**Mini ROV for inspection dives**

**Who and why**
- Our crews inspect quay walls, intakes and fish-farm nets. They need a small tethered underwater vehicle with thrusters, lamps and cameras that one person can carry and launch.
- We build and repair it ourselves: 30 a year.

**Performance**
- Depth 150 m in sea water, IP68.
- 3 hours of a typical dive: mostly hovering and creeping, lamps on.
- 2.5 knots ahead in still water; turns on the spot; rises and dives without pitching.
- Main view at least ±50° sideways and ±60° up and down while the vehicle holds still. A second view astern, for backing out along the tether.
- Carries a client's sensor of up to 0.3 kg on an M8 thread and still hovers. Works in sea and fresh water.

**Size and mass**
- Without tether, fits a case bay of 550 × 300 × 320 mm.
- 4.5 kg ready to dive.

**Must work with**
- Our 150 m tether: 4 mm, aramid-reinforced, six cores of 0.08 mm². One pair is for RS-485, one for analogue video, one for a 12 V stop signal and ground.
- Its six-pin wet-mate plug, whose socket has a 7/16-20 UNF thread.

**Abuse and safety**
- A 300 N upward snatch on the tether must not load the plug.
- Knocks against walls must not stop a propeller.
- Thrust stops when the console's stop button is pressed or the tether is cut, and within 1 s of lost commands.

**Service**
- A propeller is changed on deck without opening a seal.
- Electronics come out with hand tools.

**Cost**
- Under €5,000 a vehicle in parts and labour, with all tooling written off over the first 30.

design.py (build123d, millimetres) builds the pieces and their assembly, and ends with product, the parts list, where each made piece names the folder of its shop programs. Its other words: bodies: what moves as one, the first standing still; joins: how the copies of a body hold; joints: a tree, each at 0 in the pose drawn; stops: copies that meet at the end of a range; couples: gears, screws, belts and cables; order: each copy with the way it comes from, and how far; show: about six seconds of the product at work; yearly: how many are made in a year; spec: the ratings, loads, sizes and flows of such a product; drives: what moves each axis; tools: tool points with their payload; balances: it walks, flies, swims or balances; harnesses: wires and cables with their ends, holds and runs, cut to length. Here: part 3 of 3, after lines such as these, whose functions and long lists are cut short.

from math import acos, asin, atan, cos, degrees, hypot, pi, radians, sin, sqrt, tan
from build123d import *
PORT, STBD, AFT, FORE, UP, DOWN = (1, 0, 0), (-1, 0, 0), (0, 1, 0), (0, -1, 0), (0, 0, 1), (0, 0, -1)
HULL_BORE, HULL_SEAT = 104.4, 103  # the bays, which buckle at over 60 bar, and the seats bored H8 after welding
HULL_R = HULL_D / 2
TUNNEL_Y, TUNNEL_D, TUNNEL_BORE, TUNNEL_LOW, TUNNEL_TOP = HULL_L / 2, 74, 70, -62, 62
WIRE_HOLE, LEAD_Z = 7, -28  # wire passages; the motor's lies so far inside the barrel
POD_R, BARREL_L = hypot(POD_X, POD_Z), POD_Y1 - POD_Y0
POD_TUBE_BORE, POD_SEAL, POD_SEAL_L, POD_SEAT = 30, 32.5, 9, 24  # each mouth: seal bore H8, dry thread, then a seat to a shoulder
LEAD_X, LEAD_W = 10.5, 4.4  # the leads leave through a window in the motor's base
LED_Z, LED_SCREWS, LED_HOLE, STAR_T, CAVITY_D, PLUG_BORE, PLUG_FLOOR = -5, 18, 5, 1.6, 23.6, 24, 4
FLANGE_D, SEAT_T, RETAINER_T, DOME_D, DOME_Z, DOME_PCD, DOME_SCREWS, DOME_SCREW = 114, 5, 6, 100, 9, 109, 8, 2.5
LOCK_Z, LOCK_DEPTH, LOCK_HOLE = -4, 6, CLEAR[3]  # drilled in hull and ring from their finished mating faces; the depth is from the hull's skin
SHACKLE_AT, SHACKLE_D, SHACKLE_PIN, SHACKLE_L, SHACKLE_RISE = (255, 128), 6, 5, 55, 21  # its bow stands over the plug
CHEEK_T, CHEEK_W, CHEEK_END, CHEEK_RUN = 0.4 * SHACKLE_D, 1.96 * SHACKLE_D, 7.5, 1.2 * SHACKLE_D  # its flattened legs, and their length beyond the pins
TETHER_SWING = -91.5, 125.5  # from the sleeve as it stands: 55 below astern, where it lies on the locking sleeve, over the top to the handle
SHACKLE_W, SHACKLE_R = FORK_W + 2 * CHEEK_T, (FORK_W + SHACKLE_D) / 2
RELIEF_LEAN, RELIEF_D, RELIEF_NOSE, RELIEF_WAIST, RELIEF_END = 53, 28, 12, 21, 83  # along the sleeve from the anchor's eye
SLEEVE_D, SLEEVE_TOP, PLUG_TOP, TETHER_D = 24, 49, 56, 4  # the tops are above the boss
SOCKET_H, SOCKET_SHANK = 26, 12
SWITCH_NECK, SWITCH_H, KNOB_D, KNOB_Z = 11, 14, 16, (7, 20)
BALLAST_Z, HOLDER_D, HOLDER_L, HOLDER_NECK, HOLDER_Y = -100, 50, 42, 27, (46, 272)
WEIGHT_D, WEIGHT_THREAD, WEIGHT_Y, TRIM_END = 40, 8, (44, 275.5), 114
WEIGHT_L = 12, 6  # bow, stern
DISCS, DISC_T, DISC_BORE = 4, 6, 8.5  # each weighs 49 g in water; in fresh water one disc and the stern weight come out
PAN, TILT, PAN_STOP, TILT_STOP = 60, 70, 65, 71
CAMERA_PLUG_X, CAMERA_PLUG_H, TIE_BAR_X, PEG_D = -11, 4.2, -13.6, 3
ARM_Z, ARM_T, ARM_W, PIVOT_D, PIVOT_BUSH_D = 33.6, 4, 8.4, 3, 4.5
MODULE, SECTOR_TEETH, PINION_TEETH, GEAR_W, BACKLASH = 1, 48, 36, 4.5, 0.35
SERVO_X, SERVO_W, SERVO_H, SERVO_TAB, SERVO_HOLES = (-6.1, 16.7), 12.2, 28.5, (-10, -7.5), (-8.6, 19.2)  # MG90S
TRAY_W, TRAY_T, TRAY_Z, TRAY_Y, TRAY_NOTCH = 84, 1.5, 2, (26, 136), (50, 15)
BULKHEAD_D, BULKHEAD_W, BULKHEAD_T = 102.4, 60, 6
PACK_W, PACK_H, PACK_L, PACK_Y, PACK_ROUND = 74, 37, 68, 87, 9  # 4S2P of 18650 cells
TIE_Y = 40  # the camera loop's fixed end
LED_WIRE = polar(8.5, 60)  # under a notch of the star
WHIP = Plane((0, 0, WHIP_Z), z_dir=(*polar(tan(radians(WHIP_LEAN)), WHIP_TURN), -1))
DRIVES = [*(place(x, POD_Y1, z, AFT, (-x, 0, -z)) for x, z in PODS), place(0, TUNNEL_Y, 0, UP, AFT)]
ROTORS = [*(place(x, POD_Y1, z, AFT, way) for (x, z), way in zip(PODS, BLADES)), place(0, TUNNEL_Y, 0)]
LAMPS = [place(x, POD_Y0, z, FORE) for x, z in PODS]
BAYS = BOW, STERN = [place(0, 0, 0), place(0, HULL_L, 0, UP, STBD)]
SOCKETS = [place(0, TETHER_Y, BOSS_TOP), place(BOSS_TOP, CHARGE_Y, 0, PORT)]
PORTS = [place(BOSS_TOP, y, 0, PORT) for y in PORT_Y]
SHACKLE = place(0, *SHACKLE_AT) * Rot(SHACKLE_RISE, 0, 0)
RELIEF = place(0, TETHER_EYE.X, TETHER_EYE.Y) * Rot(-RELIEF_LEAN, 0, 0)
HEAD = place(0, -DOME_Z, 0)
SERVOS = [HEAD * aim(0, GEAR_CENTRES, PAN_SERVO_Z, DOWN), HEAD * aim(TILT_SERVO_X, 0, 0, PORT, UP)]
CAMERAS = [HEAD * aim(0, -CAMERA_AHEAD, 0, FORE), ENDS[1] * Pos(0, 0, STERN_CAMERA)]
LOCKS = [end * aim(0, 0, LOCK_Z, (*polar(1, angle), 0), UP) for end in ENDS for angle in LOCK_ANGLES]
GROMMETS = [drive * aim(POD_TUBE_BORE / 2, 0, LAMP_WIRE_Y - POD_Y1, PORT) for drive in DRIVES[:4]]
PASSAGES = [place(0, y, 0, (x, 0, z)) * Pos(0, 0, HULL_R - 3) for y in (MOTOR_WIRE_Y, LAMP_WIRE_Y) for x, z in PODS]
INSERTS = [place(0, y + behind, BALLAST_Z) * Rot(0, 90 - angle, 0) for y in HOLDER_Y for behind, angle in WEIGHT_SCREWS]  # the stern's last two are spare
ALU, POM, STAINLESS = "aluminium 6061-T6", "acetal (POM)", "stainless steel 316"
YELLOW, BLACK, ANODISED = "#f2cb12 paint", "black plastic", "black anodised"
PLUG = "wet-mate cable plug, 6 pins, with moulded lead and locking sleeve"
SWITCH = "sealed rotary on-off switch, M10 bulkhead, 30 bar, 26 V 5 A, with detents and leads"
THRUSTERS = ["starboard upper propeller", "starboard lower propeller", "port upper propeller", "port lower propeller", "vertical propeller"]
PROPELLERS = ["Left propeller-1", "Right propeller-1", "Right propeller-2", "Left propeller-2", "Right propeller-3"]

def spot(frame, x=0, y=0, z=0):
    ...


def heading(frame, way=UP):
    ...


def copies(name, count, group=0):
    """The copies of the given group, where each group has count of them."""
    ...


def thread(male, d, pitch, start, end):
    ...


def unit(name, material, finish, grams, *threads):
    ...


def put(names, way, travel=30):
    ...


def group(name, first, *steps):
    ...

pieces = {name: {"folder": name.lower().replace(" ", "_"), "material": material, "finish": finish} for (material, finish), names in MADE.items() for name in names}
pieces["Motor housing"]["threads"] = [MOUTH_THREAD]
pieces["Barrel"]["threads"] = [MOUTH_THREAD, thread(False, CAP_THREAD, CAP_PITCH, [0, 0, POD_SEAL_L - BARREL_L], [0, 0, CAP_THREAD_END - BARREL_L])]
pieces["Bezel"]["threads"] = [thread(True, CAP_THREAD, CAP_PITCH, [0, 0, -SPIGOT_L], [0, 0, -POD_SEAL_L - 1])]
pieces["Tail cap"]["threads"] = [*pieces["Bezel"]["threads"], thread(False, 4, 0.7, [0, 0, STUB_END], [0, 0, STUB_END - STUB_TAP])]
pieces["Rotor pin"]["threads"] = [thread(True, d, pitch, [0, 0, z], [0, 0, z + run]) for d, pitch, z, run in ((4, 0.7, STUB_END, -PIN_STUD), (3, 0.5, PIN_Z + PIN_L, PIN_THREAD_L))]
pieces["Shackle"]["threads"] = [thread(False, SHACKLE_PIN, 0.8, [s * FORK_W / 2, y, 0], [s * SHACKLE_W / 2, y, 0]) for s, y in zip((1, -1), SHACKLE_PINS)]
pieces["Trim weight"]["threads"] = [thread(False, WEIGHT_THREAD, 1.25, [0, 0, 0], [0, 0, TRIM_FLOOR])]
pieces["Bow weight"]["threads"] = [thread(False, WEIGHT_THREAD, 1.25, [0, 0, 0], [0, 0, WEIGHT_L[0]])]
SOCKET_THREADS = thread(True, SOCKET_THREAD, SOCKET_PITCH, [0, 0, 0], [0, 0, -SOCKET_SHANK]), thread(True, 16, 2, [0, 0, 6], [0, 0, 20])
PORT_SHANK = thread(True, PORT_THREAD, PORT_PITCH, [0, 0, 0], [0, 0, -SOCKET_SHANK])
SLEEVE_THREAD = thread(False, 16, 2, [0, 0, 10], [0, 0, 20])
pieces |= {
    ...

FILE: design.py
    "Charge socket": unit("wet-mate bulkhead connector, 2 pins, 7/16-20 UNF, with leads", STAINLESS, "stainless steel", 35, *SOCKET_THREADS),
    "Socket cap": unit("wet-mate blanking plug", POM, BLACK, 4, SLEEVE_THREAD),
    "Power switch": unit(SWITCH, "aluminium", ANODISED, 9, PORT_SHANK),
    "Switch knob": unit(SWITCH, "aluminium", "red anodised", 4),
    "Tether plug": unit(PLUG, "rubber CR", "black rubber", 14),
    "Locking sleeve": unit(PLUG, POM, BLACK, 11, SLEEVE_THREAD),
    "Depth sensor": unit("depth and temperature sensor 30 bar, I2C 3.3 V, M10, with leads", "aluminium", "red anodised", 10, PORT_SHANK),
    "Relief valve": unit("pressure relief valve M10, opens at 0.7 bar, with vacuum test port", "aluminium", ANODISED, 12, PORT_SHANK),
    "Anode": unit("zinc anode 8 x 16 with M5 stud", "zinc", "zinc", 7, thread(True, 5, 0.8, [0, 0, 0], [0, 0, -8])),
    "Shackle pin": unit("shackle pin M5 x 18, A4", STAINLESS, "stainless steel", 5, thread(True, 5, 0.8, [0, 0, 4 - SHACKLE_W], [0, 0, -SHACKLE_W - 0.8])),
    "Eye screw": unit("lanyard eye screw M3 x 6, A4", STAINLESS, "stainless steel", 0.7, thread(True, 3, 0.5, [0, 0, 0], [0, 0, -LOCK_DEPTH])),
}
# Screws that get wet are A4 stainless. Dome and locking screws go in with insulating paste; the others in metal take thread lock,
# the rotor pins a plastic-safe one; the shackle pins are wired. The anode goes in clean, and is tested for under 1 ohm to the hull.
STANDARD = {
    "BEARING 684": ["Bearing outer ring", "Bearing inner ring"],  # shielded; drawn as two rings without balls
    "ISO7089 M3": ["Thrust washer"], "ISO10511 M3": ["Locknut"], "STANDOFF M3x6": ["Standoff"], "DIN6799 8": ["Propeller clip"],
    "ORING 29.5x1.5": ["Pod O-ring"], "ORING 24x1.5": ["Window O-ring"], "ORING 98x2.5": ["Hull O-ring"], "ORING 87x2": ["Dome O-ring"], "ORING 13x1.5": ["Port O-ring"],
    "ISO7380 M3x6": ["Board screw", "Base screw"], "ISO7380 M3x8": ["Motor screw", "Bulkhead screw"], "ISO7380 M3x10": ["Video board screw"], "ISO7380 M2.5x10": ["Dome screw"],
    "ISO4762 M2x5": ["LED screw", "Horn screw"], "ISO4762 M4x12": ["Holder screw"], "ISO4762 M4x35": ["Guard screw"], "ISO4762 M4x30": ["Handle screw"],
    "ISO4026 M2.5x3": ["Coupling screw"], "ISO4026 M3x6": ["Locking screw", "Weight screw"], "INSERT M3x4": ["Weight insert"], "ROD M8x45": ["Ballast stud"],
    "TAPPING 2.2x6.5": ["Camera screw"], "TAPPING 2.2x9.5": ["Servo screw"], "TAPPING 2.9x9.5": ["Tray screw"], "ISO2338 3x8": ["Pan pin"], "ISO2338 3x14": ["Tilt pin"],
}
pieces |= {name: {"bought": size} for size, names in STANDARD.items() for name in names}
for name in ("Thrust washer", "Locknut", "Propeller clip", "Dome screw", "Holder screw", "Guard screw", "Handle screw", "Locking screw", "Weight screw", "Weight insert",
             "Ballast stud", "Motor screw", "Coupling screw"):
    pieces[name] |= {"material": STAINLESS, "finish": "stainless steel"}

bodies = {
    "frame": [],
    "yoke": ["Yoke-1", "Pan pin-1", "Pan pin-2", "Pivot bush-3", "Servo output-2", "Horn screw-2"],
    "cradle": ["Cradle-1", "Tilt pin-1", "Servo case-2", "Camera-1", *copies("Servo screw", 2, 1), *copies("Camera screw", 4)],
    "pinion": ["Pinion-1", "Servo output-1", "Horn screw-1"],
    "knob": ["Switch knob-1"],
    "tether end": ["Tether anchor-1", "Relief sleeve-1"],
}

joints = [
    {"name": "camera pan", "type": "hinge", "on": "frame", "moves": "yoke", "at": spot(HEAD), "axis": UP, "range": [-PAN, PAN]},
    {"name": "camera tilt", "type": "hinge", "on": "yoke", "moves": "cradle", "at": spot(HEAD), "axis": PORT, "range": [-TILT, TILT]},
    {"name": "pan pinion", "type": "hinge", "on": "frame", "moves": "pinion", "at": spot(SERVOS[0]), "axis": UP},
    {"name": "power switch", "type": "hinge", "on": "frame", "moves": "knob", "at": spot(PORTS[2], z=SWITCH_H), "axis": PORT, "range": [0, 90],
     "holds_by": ["Power switch-1", "Switch knob-1"]},
    # The tether's pull holds the sleeve up; the anchor's ring also swings to either side on the shackle's bow
    {"name": "tether swing", "type": "hinge", "on": "frame", "moves": "tether end", "at": spot(SHACKLE, y=SHACKLE_L), "axis": PORT, "range": TETHER_SWING,
     "slack": True, "holds_by": "load"},
]
stops = [{"joint": "tether swing", "at": at, "between": ["Relief sleeve-1", other]} for at, other in zip(TETHER_SWING, ("Locking sleeve-1", "Handle-1"))]
couples = [{"follows": "pan pinion", "drive": "camera pan", "ratio": -SECTOR_TEETH / PINION_TEETH, "between": ["Pinion-1", "Yoke-1"]}]
drives = [
    {"joint": "camera pan", "by": ["Servo case-1", "Servo output-1"], "rated": 0.18, "peak": 0.25, "speed": 60},
    {"joint": "camera tilt", "by": ["Servo case-2", "Servo output-2"], "rated": 0.15, "peak": 0.2, "speed": 60},
]

# TIG welds in a jig, with 4643 filler. The hull is then heat treated to T6, bored, tapped and coated; the heat treatment is sent out and has no step
WELDED_ON = ["Tunnel-1", "Saddle-1", "Clevis-1", *copies("Pylon", 4), *copies("Port boss", 3), *(copy for name in ("Guard lug", "Keel lug", "Socket boss") for copy in copies(name, 2))]
joins = [[copy, "Hull-1", "weld"] for copy in WELDED_ON] + [[strut, other, "weld"] for strut in copies("Strut", 2) for other in ("Motor housing-1", "Tunnel-1")]
joins += [
    *([copy, "Camera base-1", "press"] for copy in copies("Pivot bush", 2)), ["Pivot bush-3", "Yoke-1", "press"],
    *([copy, "Yoke-1", "press"] for copy in copies("Pan pin", 2)), ["Tilt pin-1", "Cradle-1", "press"],
    *([copy, tray, "press"] for k, tray in enumerate(("Tray-1", "Stern tray-1")) for copy in copies("Standoff", 4, k)),  # self-clinching
    *([strap, "Battery-1", "tie"] for strap in copies("Battery strap", 2)), ["Battery-1", "Stern tray-1", "glue"],  # hook and loop straps, and double-sided tape
    ["Thermal pad-1", "Stern tray-1", "glue"], ["Desiccant-1", "Tray-1", "glue"], ["Trim strip-1", "Tray-1", "glue"],  # self-adhesive
    ["Relief sleeve-1", "Tether anchor-1", "glue"],  # the polyurethane that fills the sleeve isn't drawn
    *([copy, f"Ballast holder-{k + 1}", "press"] for k in range(2) for copy in copies("Weight insert", 3, k)),  # knurled and set hot
]

order = [
    {"put": ["Hull-1"]},
    group("tunnel", "Motor housing-1", put("Strut-1", AFT), put("Strut-2", FORE), put("Tunnel-1", UP, 100)), put("@tunnel", UP, 150),
    put(["Saddle-1", "Clevis-1", "Socket boss-1"], UP), put(copies("Keel lug", 2), DOWN),
    put(["Guard lug-2", "Socket boss-2", *copies("Port boss", 3)], PORT), put("Guard lug-1", STBD),
]
for k in range(4):
    n, inward = k + 1, heading(DRIVES[k], PORT)
    joins += [[f"Pylon-{n}", f"Barrel-{n}", "weld"]]
    order += [group(f"pod {n}", f"Barrel-{n}", put(f"Pylon-{n}", inward)), put(f"@pod {n}", heading(DRIVES[k], STBD), 40)]

for n, (drive, pod) in enumerate(zip(DRIVES, [*copies("Barrel", 4), "Motor housing-1"]), 1):
    joins += [[f"Wire guide-{n}", pod, "glue"]]
    order += [{"put": [f"Wire guide-{n}"], "path": [[24 * v for v in heading(drive, STBD)], [100 * v for v in heading(drive)]]}]

for n, (at, wall) in enumerate(zip(GROMMETS + PASSAGES, copies("Barrel", 4) + ["Hull-1"] * len(PASSAGES)), 1):
    joins += [[f"Grommet-{n}", wall, "glue"]]
    order += [{"put": [f"Grommet-{n}"], "path": [[6 * v for v in heading(at, DOWN)], [0, 180 if at.position.Y > TUNNEL_Y else -180, 0]]}]

for k, (name, drive, screw) in enumerate(zip(THRUSTERS, DRIVES, PROPELLERS)):
    n, out, back, side = k + 1, heading(drive), heading(drive, DOWN), heading(drive, PORT)
    outer, inner, bush, grub = (copies(part, 2, k) for part in ("Bearing outer ring", "Bearing inner ring", "Rotor bush", "Coupling screw"))
    carrier, shaft, rotor, dry = (f"{part}-{n}" for part in ("Motor carrier", "Magnet shaft", "Wet rotor", "Dry magnet"))
    wet, liner, epoxy, clip = (f"{part}-{n}" for part in ("Wet magnet", "Magnet liner", "Magnet potting", "Propeller clip"))
    front, journal, pin = (f"{part}-{n}" for part in ("Front bush", "Journal sleeve", "Rotor pin"))
    motor = [f"Motor stator-{n}", f"Motor rotor-{n}"]
    bodies[name] = [shaft, motor[1], f"Oldham coupling-{n}", *grub, *inner, dry, wet, liner, epoxy, rotor, front, *bush, screw, clip]  # dry and wet side as one
    joints += [{"name": name, "type": "hinge", "on": "frame", "moves": name, "at": spot(drive), "axis": out}]
    drives += [{"joint": name, "by": motor, "rated": 0.08, "peak": 0.12, "speed": 24000}]
    joins += [*([ring, carrier, "glue"] for ring in outer), *([ring, shaft, "glue"] for ring in inner), [dry, shaft, "glue"], [journal, pin, "glue"],  # retaining compound
              *([copy, rotor, "press"] for copy in (front, *bush)), [liner, wet, "glue"], [epoxy, wet, "glue"], [epoxy, liner, "glue"],
              [wet, dry, "magnet"]]  # a coupling through the cup's wall that slips at about 0.23 N m
    order += [
        group(f"motor {n}", motor, put(f"Oldham coupling-{n}", out), put(grub[0], side)),
        group(f"drive {n}", carrier, put([outer[0], inner[0]], out), put(f"Bearing spacer-{n}", out), put([outer[1], inner[1]], out), put(shaft, out),
              put(f"@motor {n}", back), put(copies("Motor screw", 2, k), out, 50), put(grub[1], side), put(dry, out)),
        put(f"@drive {n}", out, 130),
        group(f"tail {n}", f"Tail cap-{n}", put(copies("Pod O-ring", 2, k), back), put(journal, out), put(pin, out)),
        put(f"@tail {n}", out, 90),
        group(f"magnet {n}", liner, put(wet, back)),
        group(f"rotor {n}", rotor, put(bush[0], back, 45), put(bush[1], out), put(front, back), put(f"@magnet {n}", back), {"put": [epoxy], "in_place": "poured"},
              put(screw, out), put(clip, heading(ROTORS[k], STBD), 15)),
        put(f"@rotor {n}", out, 70), put(f"Thrust washer-{n}", out), put(f"Locknut-{n}", out),
    ]

for k, lamp in enumerate(LAMPS):
    n = k + 1
    joins += [[f"Reflector-{n}", f"LED-{n}", "glue"], [f"Heat plug-{n}", f"Barrel-{n}", "glue"]]  # thermal adhesive, so that the bezel can't turn the plug
    order += [
        group(f"lamp {n}", f"Heat plug-{n}", put(f"LED-{n}", FORE), put(copies("LED screw", 2, k), FORE), put([f"Reflector-{n}", f"Condenser-{n}"], FORE)),
        put(f"@lamp {n}", FORE, 40),
        group(f"window {n}", f"Lamp window-{n}", put(f"Window O-ring-{n}", AFT)),
        group(f"bezel {n}", f"Bezel-{n}", put(copies("Pod O-ring", 2, k + 5), AFT), put(f"@window {n}", AFT, 40)),
        put(f"@bezel {n}", FORE, 40),
    ]

order += [
    put("Port O-ring-1", UP), put("Tether socket-1", UP),
    put(copies("Port O-ring", 5)[1:], PORT), put(["Charge socket-1", "Depth sensor-1", "Relief valve-1"], PORT, 50), put("Socket cap-1", PORT),
    put(["Power switch-1", "Switch knob-1"], PORT, 50),
    group("stern tray", "Stern tray-1", put(copies("Standoff", 4, 1), DOWN), put("Bulkhead-2", FORE), put(copies("Bulkhead screw", 2, 1), AFT),
          put(copies("Spacer", 2), AFT), put("Video board-1", AFT), put(copies("Video board screw", 2), AFT),
          put("Battery-1", DOWN, 60), {"put": copies("Battery strap", 2), "in_place": "tied"},
          put("Thermal pad-1", UP), put("Power board-1", UP, 50), put(copies("Board screw", 4, 1), UP)),
    group("stern cartridge", "Stern seat ring-1", put(copies("Hull O-ring", 2, 1), FORE), put("Stern base-1", FORE, 50), put(copies("Base screw", 2, 3), FORE),
          put("Camera-2", AFT), put(copies("Camera screw", 4, 1), AFT), put("@stern tray", FORE), put(copies("Base screw", 2, 2), FORE, 8), put(copies("Tray screw", 2, 1), UP)),
    put("@stern cartridge", AFT, 160),
    group("cradle", "Cradle-1", put(["Servo case-2", "Servo output-2"], AFT), put(copies("Servo screw", 2, 1), PORT), put("Camera-1", FORE), put(copies("Camera screw", 4), FORE)),
    group("head", "Yoke-1", put("Pivot bush-3", PORT, 10), {"put": ["@cradle"], "path": [[-2, 0, 0], [0, -40, 0]]}, put("Horn screw-2", PORT), put("Tilt pin-1", STBD)),
    group("pan drive", ["Servo case-1", "Servo output-1"], put("Pinion-1", DOWN), put("Horn screw-1", DOWN)),
    group("bow tray", "Tray-1", put(copies("Standoff", 4), DOWN), put("Bulkhead-1", AFT), put(copies("Bulkhead screw", 2), FORE),
          put(["Desiccant-1", "Trim strip-1"], DOWN), put("Control board-1", UP, 50), put(copies("Board screw", 4), UP)),
    group("gimbal", "Camera base-1", put("Pivot bush-1", DOWN, 10), put("Pivot bush-2", UP, 10), put("@head", FORE, 50), put("Pan pin-1", UP), put("Pan pin-2", DOWN),
          put("@pan drive", AFT, 40), put(copies("Servo screw", 2), UP)),
    group("bow cartridge", "Seat ring-1", put(copies("Hull O-ring", 2), AFT), put("@gimbal", AFT, 80), put(copies("Base screw", 4), AFT),
          put("@bow tray", AFT), put(copies("Tray screw", 2), UP)),
    put("@bow cartridge", FORE, 160),
    *(put(copy, heading(at)) for copy, at in zip([*copies("Locking screw", 5), "Eye screw-1"], LOCKS)),
    *(put(names, way, 60) for k, (way, retainer) in enumerate(((FORE, "Retainer-1"), (AFT, "Stern retainer-1")))
      for names in (f"Dome O-ring-{k + 1}", f"Dome-{k + 1}", retainer, copies("Dome screw", DOME_SCREWS, k))),
    *({"put": [guard], "path": [[0, 30, 0], [s * 100, 0, 0]]} for guard, s in zip(copies("Guard", 2), (-1, 1))),
    put(copies("Guard sleeve", 2), AFT), put(copies("Guard screw", 2), AFT, 40), put("Anode-1", AFT, 12),
    *(group(f"holder {k + 1}", f"Ballast holder-{k + 1}", *(put(f"Weight insert-{n + 1}", heading(INSERTS[n])) for n in range(3 * k, 3 * k + 3))) for k in range(2)),
    put("@holder 1", DOWN), put("@holder 2", DOWN), put(copies("Holder screw", 4), PORT),
    group("bow ballast", "Trim weight-1", put("Ballast stud-1", FORE), *(put(copy, FORE, 40) for copy in reversed(copies("Ballast disc", DISCS))), put("Bow weight-1", FORE)),
    put("@bow ballast", FORE, 80), put("Stern weight-1", AFT, 60),
    *(put(copy, heading(at)) for copy, at in zip(copies("Weight screw", 4), INSERTS)),
    put("Handle-1", UP), put(copies("Handle screw", 2), STBD, 35),
    put(["Tether plug-1", "Locking sleeve-1"], UP),
    group("tether end", "Tether anchor-1", put("Relief sleeve-1", heading(RELIEF), 60),
          {"put": ["Shackle-1"], "turn": {"at": spot(SHACKLE, y=SHACKLE_L - SHACKLE_R), "axis": heading(SHACKLE), "angle": 90},
           "path": [[eye - cheek for eye, cheek in zip(spot(RELIEF), spot(SHACKLE, y=SHACKLE_L - (SHACKLE_D - CHEEK_T) / 2))], [-70, 0, 0]]}),
    put("@tether end", UP), put("Shackle pin-1", STBD), put("Shackle pin-2", PORT),
]

#   Battery 14.4 V -> power board J6 -> 25 A fuse -> drive switch -> VM: five drivers, J1 to J5, 3.6 A a motor (5.3 A peak)
#   All five thrusters and the lamps take 260 W, 18 A; by the drivers' power limits the controller keeps the pack under 20 A and, by its thermistor (J9), under 55 C
#   On and off: the power switch, whose contacts are dry inside the hull, works the transistor of VAUX (J10), without which the drives stay cut
#   Battery -> 3 A fuse -> switch -> VAUX 14.4 V -> power link -> control board: two lamp strings of 1 A (J3 to J6), servo 5 V 1 A (J7 pan, J8 tilt),
#     camera 5 V 0.4 A (J9 bow camera; by the video link to the video board and stern camera), 3.3 V (J10 depth sensor, whose five-way plug can't enter J9)
#   Stop: the drive switch's gate line ARM runs through two transistors. The controller drops one after 0.5 s without commands; the other conducts only
#     while 12 V come down the tether through the console's stop button, so that a cut, shorted or wet core stops the drives
#   Hull, pods and motor housing are one air space, so that the vacuum test, the relief valve and the leak sensor serve every seal
#   Charging: 16.8 V 2 A from the charge socket to power board J8; a diode and a bleed resistor keep the socket's pins dead
def socket(board, n, **more):
    return {"board": f"{board} board-1", "ref": f"J{n}", **more}


def lead(copy, frame, at, out, row, by="lead", **more):
    return {"on": copy, "by": by, "at": spot(frame, *at), "out": heading(frame, out), "row": heading(frame, row), **more}


def way_in(frame, *points):
    return [spot(frame, *point) for point in points]


def wires(size, amps, *cores, start="a", end="b"):
    return [[core.split()[0], f"{start}.{n}", f"{end}.{n}", f"{size} {core.split()[1]}", amps] for n, core in enumerate(cores, 1)]


def harness(name, after, start, end, via, cores, cover="twisted", **holds):
    return {"name": name, "after": after, "ends": {"a": start, "b": end}, "holds": holds, "runs": [{"via": ["a", *via, "b"], "cover": cover}], "wires": cores}


def taped(side):
    return {"by": "tape", "on": "Bulkhead-2", "at": spot(STERN, side * (BULKHEAD_W / 2 + 2.6), TRAY_Y[1] + BULKHEAD_T / 2, 20), "along": AFT}


# Every lead from the hull reaches 15 beyond its end, so that it is plugged with the cartridge drawn out.
# A motor's leads slide in their guide, and with this slack its drive comes out of the pod; they are drawn in from the hull as it goes home.
FLAT_LEAD = 32  # so far from the motor they lie side by side, bonded to a strip of polyimide tape, and can't cross beside its can
MOTOR_WAYS = [  # plug, free length, and the way in the stern bay
    (4, 236, [(40, 153, 21), (40, 130, 26), (14, 108, 44), (30, 72, 38), (24, 36, 36), (14, 42, 44)]),
    (5, 246, [(39, 153, -18), (36, 134, -33), (46, 112, -14), (46, 88, 10), (40, 36, 22), (30, 40, 37)]),
    (2, 236, [(-40, 153, 21), (-40, 130, 26), (-14, 108, 44), (-28, 72, 40), (-22, 36, 36), (-12, 42, 44)]),
    (1, 246, [(-39, 153, -18), (-36, 134, -33), (-46, 112, -14), (-48, 80, 4), (-40, 36, 22), (-29, 40, 37)]),
    (3, 232, [(0, 130, -28), (-18, 119, -22), (-34, 129, -6), (-33, 124, 12), (4, 100, 25), (-8, 76, 30), (1, 60, 45)]),
]
LAMP_WAYS = [(n, length, [(s * x, y, z) for x, y, z in points]) for s, plugs in ((-1, (4, 3)), (1, (5, 6))) for n, (length, points) in zip(plugs, (
    (275, [(40, 128, 21), (36, 96, 33), (24, 62, 40), (10, 80, 47), (7, 110, 40)]), (285, [(41, 128, -17), (46, 100, -16), (47, 72, 6), (32, 80, 36), (18, 110, 38)])))]
LINK_LOOP = [(43, 140, 4), (34, 124, 18), (24, 108, 22), (8, 100, 26), (16, 88, 28), (38, 94, 24), (34, 76, 30)]
THREADED = {"fitted_in_place": True, "keyed": "numbered label"}  # the crimped contacts are threaded bare and latch into their housing; a pin frees them again
SERVO_LEAD = (SERVO_X[0], 0, 3.5 - SERVO_H), STBD, AFT
CAMERA_LEAD = (CAMERA_PLUG_X, 0, -CAMERA_PLUG_H), DOWN, AFT, "JST GH 4"
FITTING_LEAD = (0, 0, -SOCKET_SHANK), DOWN, AFT
TETHER_CORES = ["RS485_A green", "RS485_B white", "STOP red", "GND black", "VIDEO_P yellow", "VIDEO_N blue"]

harnesses = [
    *({"name": f"Motor {k + 1}", "after": f"@drive {k + 1}",
       "ends": {"a": lead(f"Motor stator-{k + 1}", DRIVES[k], (LEAD_X, 0, LEAD_Z), PORT, AFT, pitch=1.3), "b": socket("Power", n, **THREADED)},
       "holds": {"twist": {"at": spot(DRIVES[k], LEAD_X + FLAT_LEAD - 1, 0, LEAD_Z), "along": heading(DRIVES[k], PORT)}},
       "runs": [{"via": ["a", FLAT_LEAD, "twist"], "cover": "bonded"}, {"via": ["twist", length - FLAT_LEAD, *way_in(STERN, *points), "b"], "cover": "twisted"}],
       "wires": wires("AWG22 PTFE", 3.6, f"M{n}_U blue", f"M{n}_V white", f"M{n}_W green")} for k, (n, length, points) in enumerate(MOTOR_WAYS)),
    *(harness(f"Lamp {k + 1}", f"@lamp {k + 1}", lead(f"LED-{k + 1}", LAMPS[k], (*LED_WIRE, LED_Z), DOWN, PORT, pitch=1.3), socket("Control", n, **THREADED),  # soldered to the star
              [length, *way_in(GROMMETS[k], (0, -14, -POD_TUBE_BORE / 2), (0, 0, 2.5), (0, 0, POD_R - HULL_R - 13)), *way_in(BOW, *points)],
              wires("AWG26 PTFE", 1, f"LED{k // 2 + 1}_{'MA'[n % 2]} red", f"LED{k // 2 + 1}_{'KM'[n % 2]} black")) for k, (n, length, points) in enumerate(LAMP_WAYS)),
    {"name": "Battery leads", "after": "Power board-1",
     "ends": {"a": lead("Battery-1", STERN, (14, PACK_Y + PACK_L / 2, -20), AFT, UP, pitch=3.8), "b": socket("Power", 6)},
     "runs": [["a", 118, *way_in(STERN, (24, 131, -18), (36, 130, 2), (33, 118, 28), (24, 116, 40)), "b"]], "wires": wires("AWG14 silicone", 20, "GND black", "VBAT red")},
    harness("Thermistor lead", "Power board-1", lead("Battery-1", STERN, (32, PACK_Y + PACK_L / 2, -10), AFT, UP, pitch=1), socket("Power", 9),
            [70, *way_in(STERN, (34, 126, -8), (42, 127, 4), (40, 116, 24))], wires("AWG28 silicone", 0.01, "PACK_TEMP yellow", "GND black")),
    harness("Charge lead", "Charge socket-1", lead("Charge socket-1", SOCKETS[1], *FITTING_LEAD, pitch=1.8), socket("Power", 8),
            [170, *way_in(STERN, (-43, 129, 3), (-46, 110, 12), (-45, 62, 18), (-36, 62, 30), (-32, 92, 34))], wires("AWG24 silicone", 2, "CHARGE red", "GND black")),
    harness("Switch lead", "Power switch-1", lead("Power switch-1", PORTS[2], *FITTING_LEAD, pitch=1), socket("Power", 10),
            [52, spot(BOW, 46, 115, 0), "tape", 240, spot(BOW, 48, TUNNEL_Y, -6), *way_in(STERN, (-47, 128, -5), (-48, 108, 6), (-47, 68, 11), (-38, 68, 22), (-37, 98, 27))],
            wires("AWG28 silicone", 0.01, "GND black", "ON white"), tape={"by": "tape", "on": "Hull-1", "at": spot(BOW, HULL_BORE / 2 - 1.1, TUNNEL_Y - 30, 0), "along": AFT}),
    harness("Tether lead", "Tether socket-1", lead("Tether socket-1", SOCKETS[0], (0, 0, -SOCKET_SHANK), DOWN, PORT, pitch=1), socket("Video", 2),
            [105, *way_in(STERN, (0, 62, 45), (24, 84, 38), (4, 108, 38))], wires("AWG28 silicone", 0.05, *TETHER_CORES)),
    harness("Depth sensor lead", "Depth sensor-1", lead("Depth sensor-1", PORTS[0], *FITTING_LEAD, pitch=1), socket("Control", 10),
            [95, *way_in(BOW, (46, 46, 5), (38, 52, 28), (24, 80, 34))], wires("AWG28 silicone", 0.01, "+3V3 red", "SCL green", "SDA white", "GND black")),
    harness("Stern camera lead", "@stern tray", lead("Camera-2", CAMERAS[1], *CAMERA_LEAD), socket("Video", 3),
            [150, *way_in(STERN, (-11, 15, 8), (-20, 42, 25), (-22, 80, 30), (-18, 108, 34))], wires("AWG28 silicone", 0.12, "CAM_5V red", "GND black", "STERN_VIDEO yellow", "GND brown")),
    harness("Power link", "Power board-1", socket("Power", 7), socket("Control", 1),
            [66, *way_in(STERN, (37, 97, 27), (39, 118, 19)), "tape", 260, spot(STERN, 44, TUNNEL_Y, 4), *way_in(BOW, *((-x, y, z) for x, y, z in LINK_LOOP))],
            wires("AWG24 silicone", 1.5, "VAUX red", "GND black", "SDA white", "SCL green", "ARM orange", "FAULT grey", "PACK_TEMP yellow"), "braid", tape=taped(1)),
    harness("Video link", "Video board-1", socket("Video", 1), socket("Control", 2),
            [52, *way_in(STERN, (-16, 116, 22), (-28, 116, 24)), "tape", 260, spot(STERN, -44, TUNNEL_Y, 4), *way_in(BOW, *LINK_LOOP)],
            wires("AWG28 silicone", 0.2, "CAM_5V red", "GND black", "TX white", "RX green", "DE blue", "SELECT grey", "STOP orange", "BOW_VIDEO yellow", "GND brown"), "braid", tape=taped(-1)),
    harness("Pan servo lead", "@bow tray", lead("Servo case-1", SERVOS[0], *SERVO_LEAD, pitch=1), socket("Control", 7, keyed="label"),
            [60, *way_in(BOW, (-15, 32, 4), (-13, 36, 22), (-7, 45, 26))], wires("AWG28 silicone", 0.3, "GND brown", "SERVO_5V red", "PAN orange")),
    {"name": "Camera head", "after": "@bow tray",
     "ends": {"camera": lead("Camera-1", CAMERAS[0], *CAMERA_LEAD, after="Camera-1"), "servo": lead("Servo case-2", SERVOS[1], *SERVO_LEAD, pitch=0.8),
              "video": socket("Control", 9), "tilt": socket("Control", 8, keyed="label")},
     "holds": {"cradle": {"tie": "Cradle-1", "at": spot(HEAD, TIE_BAR_X + 1.3, 2, 0), "along": AFT}, "base": {"tie": "Camera base-1", "at": spot(BOW, 0, TIE_Y, ARM_Z - 1.5), "along": AFT}},
     "runs": [["camera", 11, "cradle"], ["servo", 32, *way_in(HEAD, (-2, -2, -13), (-8, -3.5, -5)), "cradle"], ["cradle", 84, *way_in(BOW, (-8, 12, 3), (8, 20, 18)), "base"],
              ["base", 36, spot(BOW, 4, 60, 28), "video"], ["base", 37, spot(BOW, -4, 60, 29), "tilt"]],
     "wires": wires("AWG30 flex", 0.12, "CAM_5V red", "GND black", "BOW_VIDEO yellow", "GND white", start="camera", end="video")
              + wires("AWG30 flex", 0.3, "GND brown", "SERVO_5V red", "TILT orange", start="servo", end="tilt")},
    {"name": "Tether",  # 150 m long, of which the vehicle's end is drawn
     "ends": {"plug": lead("Tether socket-1", SOCKETS[0], (0, 0, PLUG_TOP), UP, PORT, "push-pull 6", drawn="Tether plug-1", fitted_in_place=True),  # a wet-mate plug
              "console": {"by": "open", "at": spot(RELIEF, z=RELIEF_END + 45), "out": heading(RELIEF, DOWN), "body": "tether end"}},
     "holds": {"whip": {"by": "Relief sleeve-1", "at": spot(RELIEF * WHIP.location, z=16), "along": heading(RELIEF * WHIP.location)},
               "tail": {"by": "Relief sleeve-1", "at": spot(RELIEF, z=RELIEF_END - 2), "along": heading(RELIEF)}},
     # The sleeve swings about a point over the plug, so the plug's lead stays slack whichever way the tether leads; it is drawn as the tether's own end
     "runs": [{"via": ["plug", 150, *way_in(SOCKETS[0], (12, 4, 72), (38, 18, 64), (56, 36, 74), (34, 32, 92)), "whip"], "cover": "sleeve"}, ["whip", 46, "tail", 47, "console"]],
     "cables": [{"kind": "6x0.08 yellow twisted-pair tether cable with aramid", "d": TETHER_D, "from": "plug", "to": "console",
                 "cores": [[core.split()[0], str(n), str(n), core.split()[1], 0.05] for n, core in enumerate(TETHER_CORES, 1)]}]},
]

AHEAD = dict(zip(THRUSTERS, (1, -1, -1, 1)))  # the way each propeller turns to drive ahead
TO_PORT = {name: way if name.startswith("starboard") else -way for name, way in AHEAD.items()}

product = {
    "name": "Underwater mini ROV",
    "yearly": 30,
    "pieces": pieces, "bodies": bodies, "joins": joins, "joints": joints, "stops": stops, "couples": couples, "drives": drives, "order": order, "harnesses": harnesses,
    "balances": True,  # it swims; on land it lies on its keel and one guard
    # A payload goes on the ballast stud, in the holder's bore, and as much ballast comes off as it weighs in water: bow weight and discs give 293 g in steps of 49.
    # The trim weight stays, on its own set screw.
    "tools": [{"on": "Ballast holder-1", "at": spot(BOW, 0, WEIGHT_Y[0] + WEIGHT_L[0] / 2, BALLAST_Z), "payload_kg": 0.3}],
    "show": [
        {"light": True, "seconds": 0.5},
        {"move": {THRUSTERS[4]: -1080, "camera tilt": 60, "tether swing": RELIEF_LEAN}, "seconds": 1.3},
        {"move": {**{name: 1080 * way for name, way in AHEAD.items()}, "camera tilt": 0, "camera pan": -50, "tether swing": RELIEF_LEAN - 90}, "seconds": 1.5},
        {"move": {**{name: 1080 * way + 720 * TO_PORT[name] for name, way in AHEAD.items()}, "camera pan": 50}, "seconds": 1.4},
        {"move": {THRUSTERS[4]: 0, "camera pan": 0, "camera tilt": -50, "tether swing": 0}, "seconds": 1.3},
    ],
    "spec": {
        "grams": 4500,
        "watts": 33,  # the mean of a dive; about 210 at full thrust ahead, and 260 with the vertical thruster
        "loads": [{"on": "Shackle-1", "newtons": 300, "way": UP, "at": spot(SHACKLE, y=SHACKLE_L)}],  # a snatch on the tether, six times the vehicle's weight
        "depth_m": 150, "volts": 14.4, "run_hours": 3, "ip": 68,
    },
}
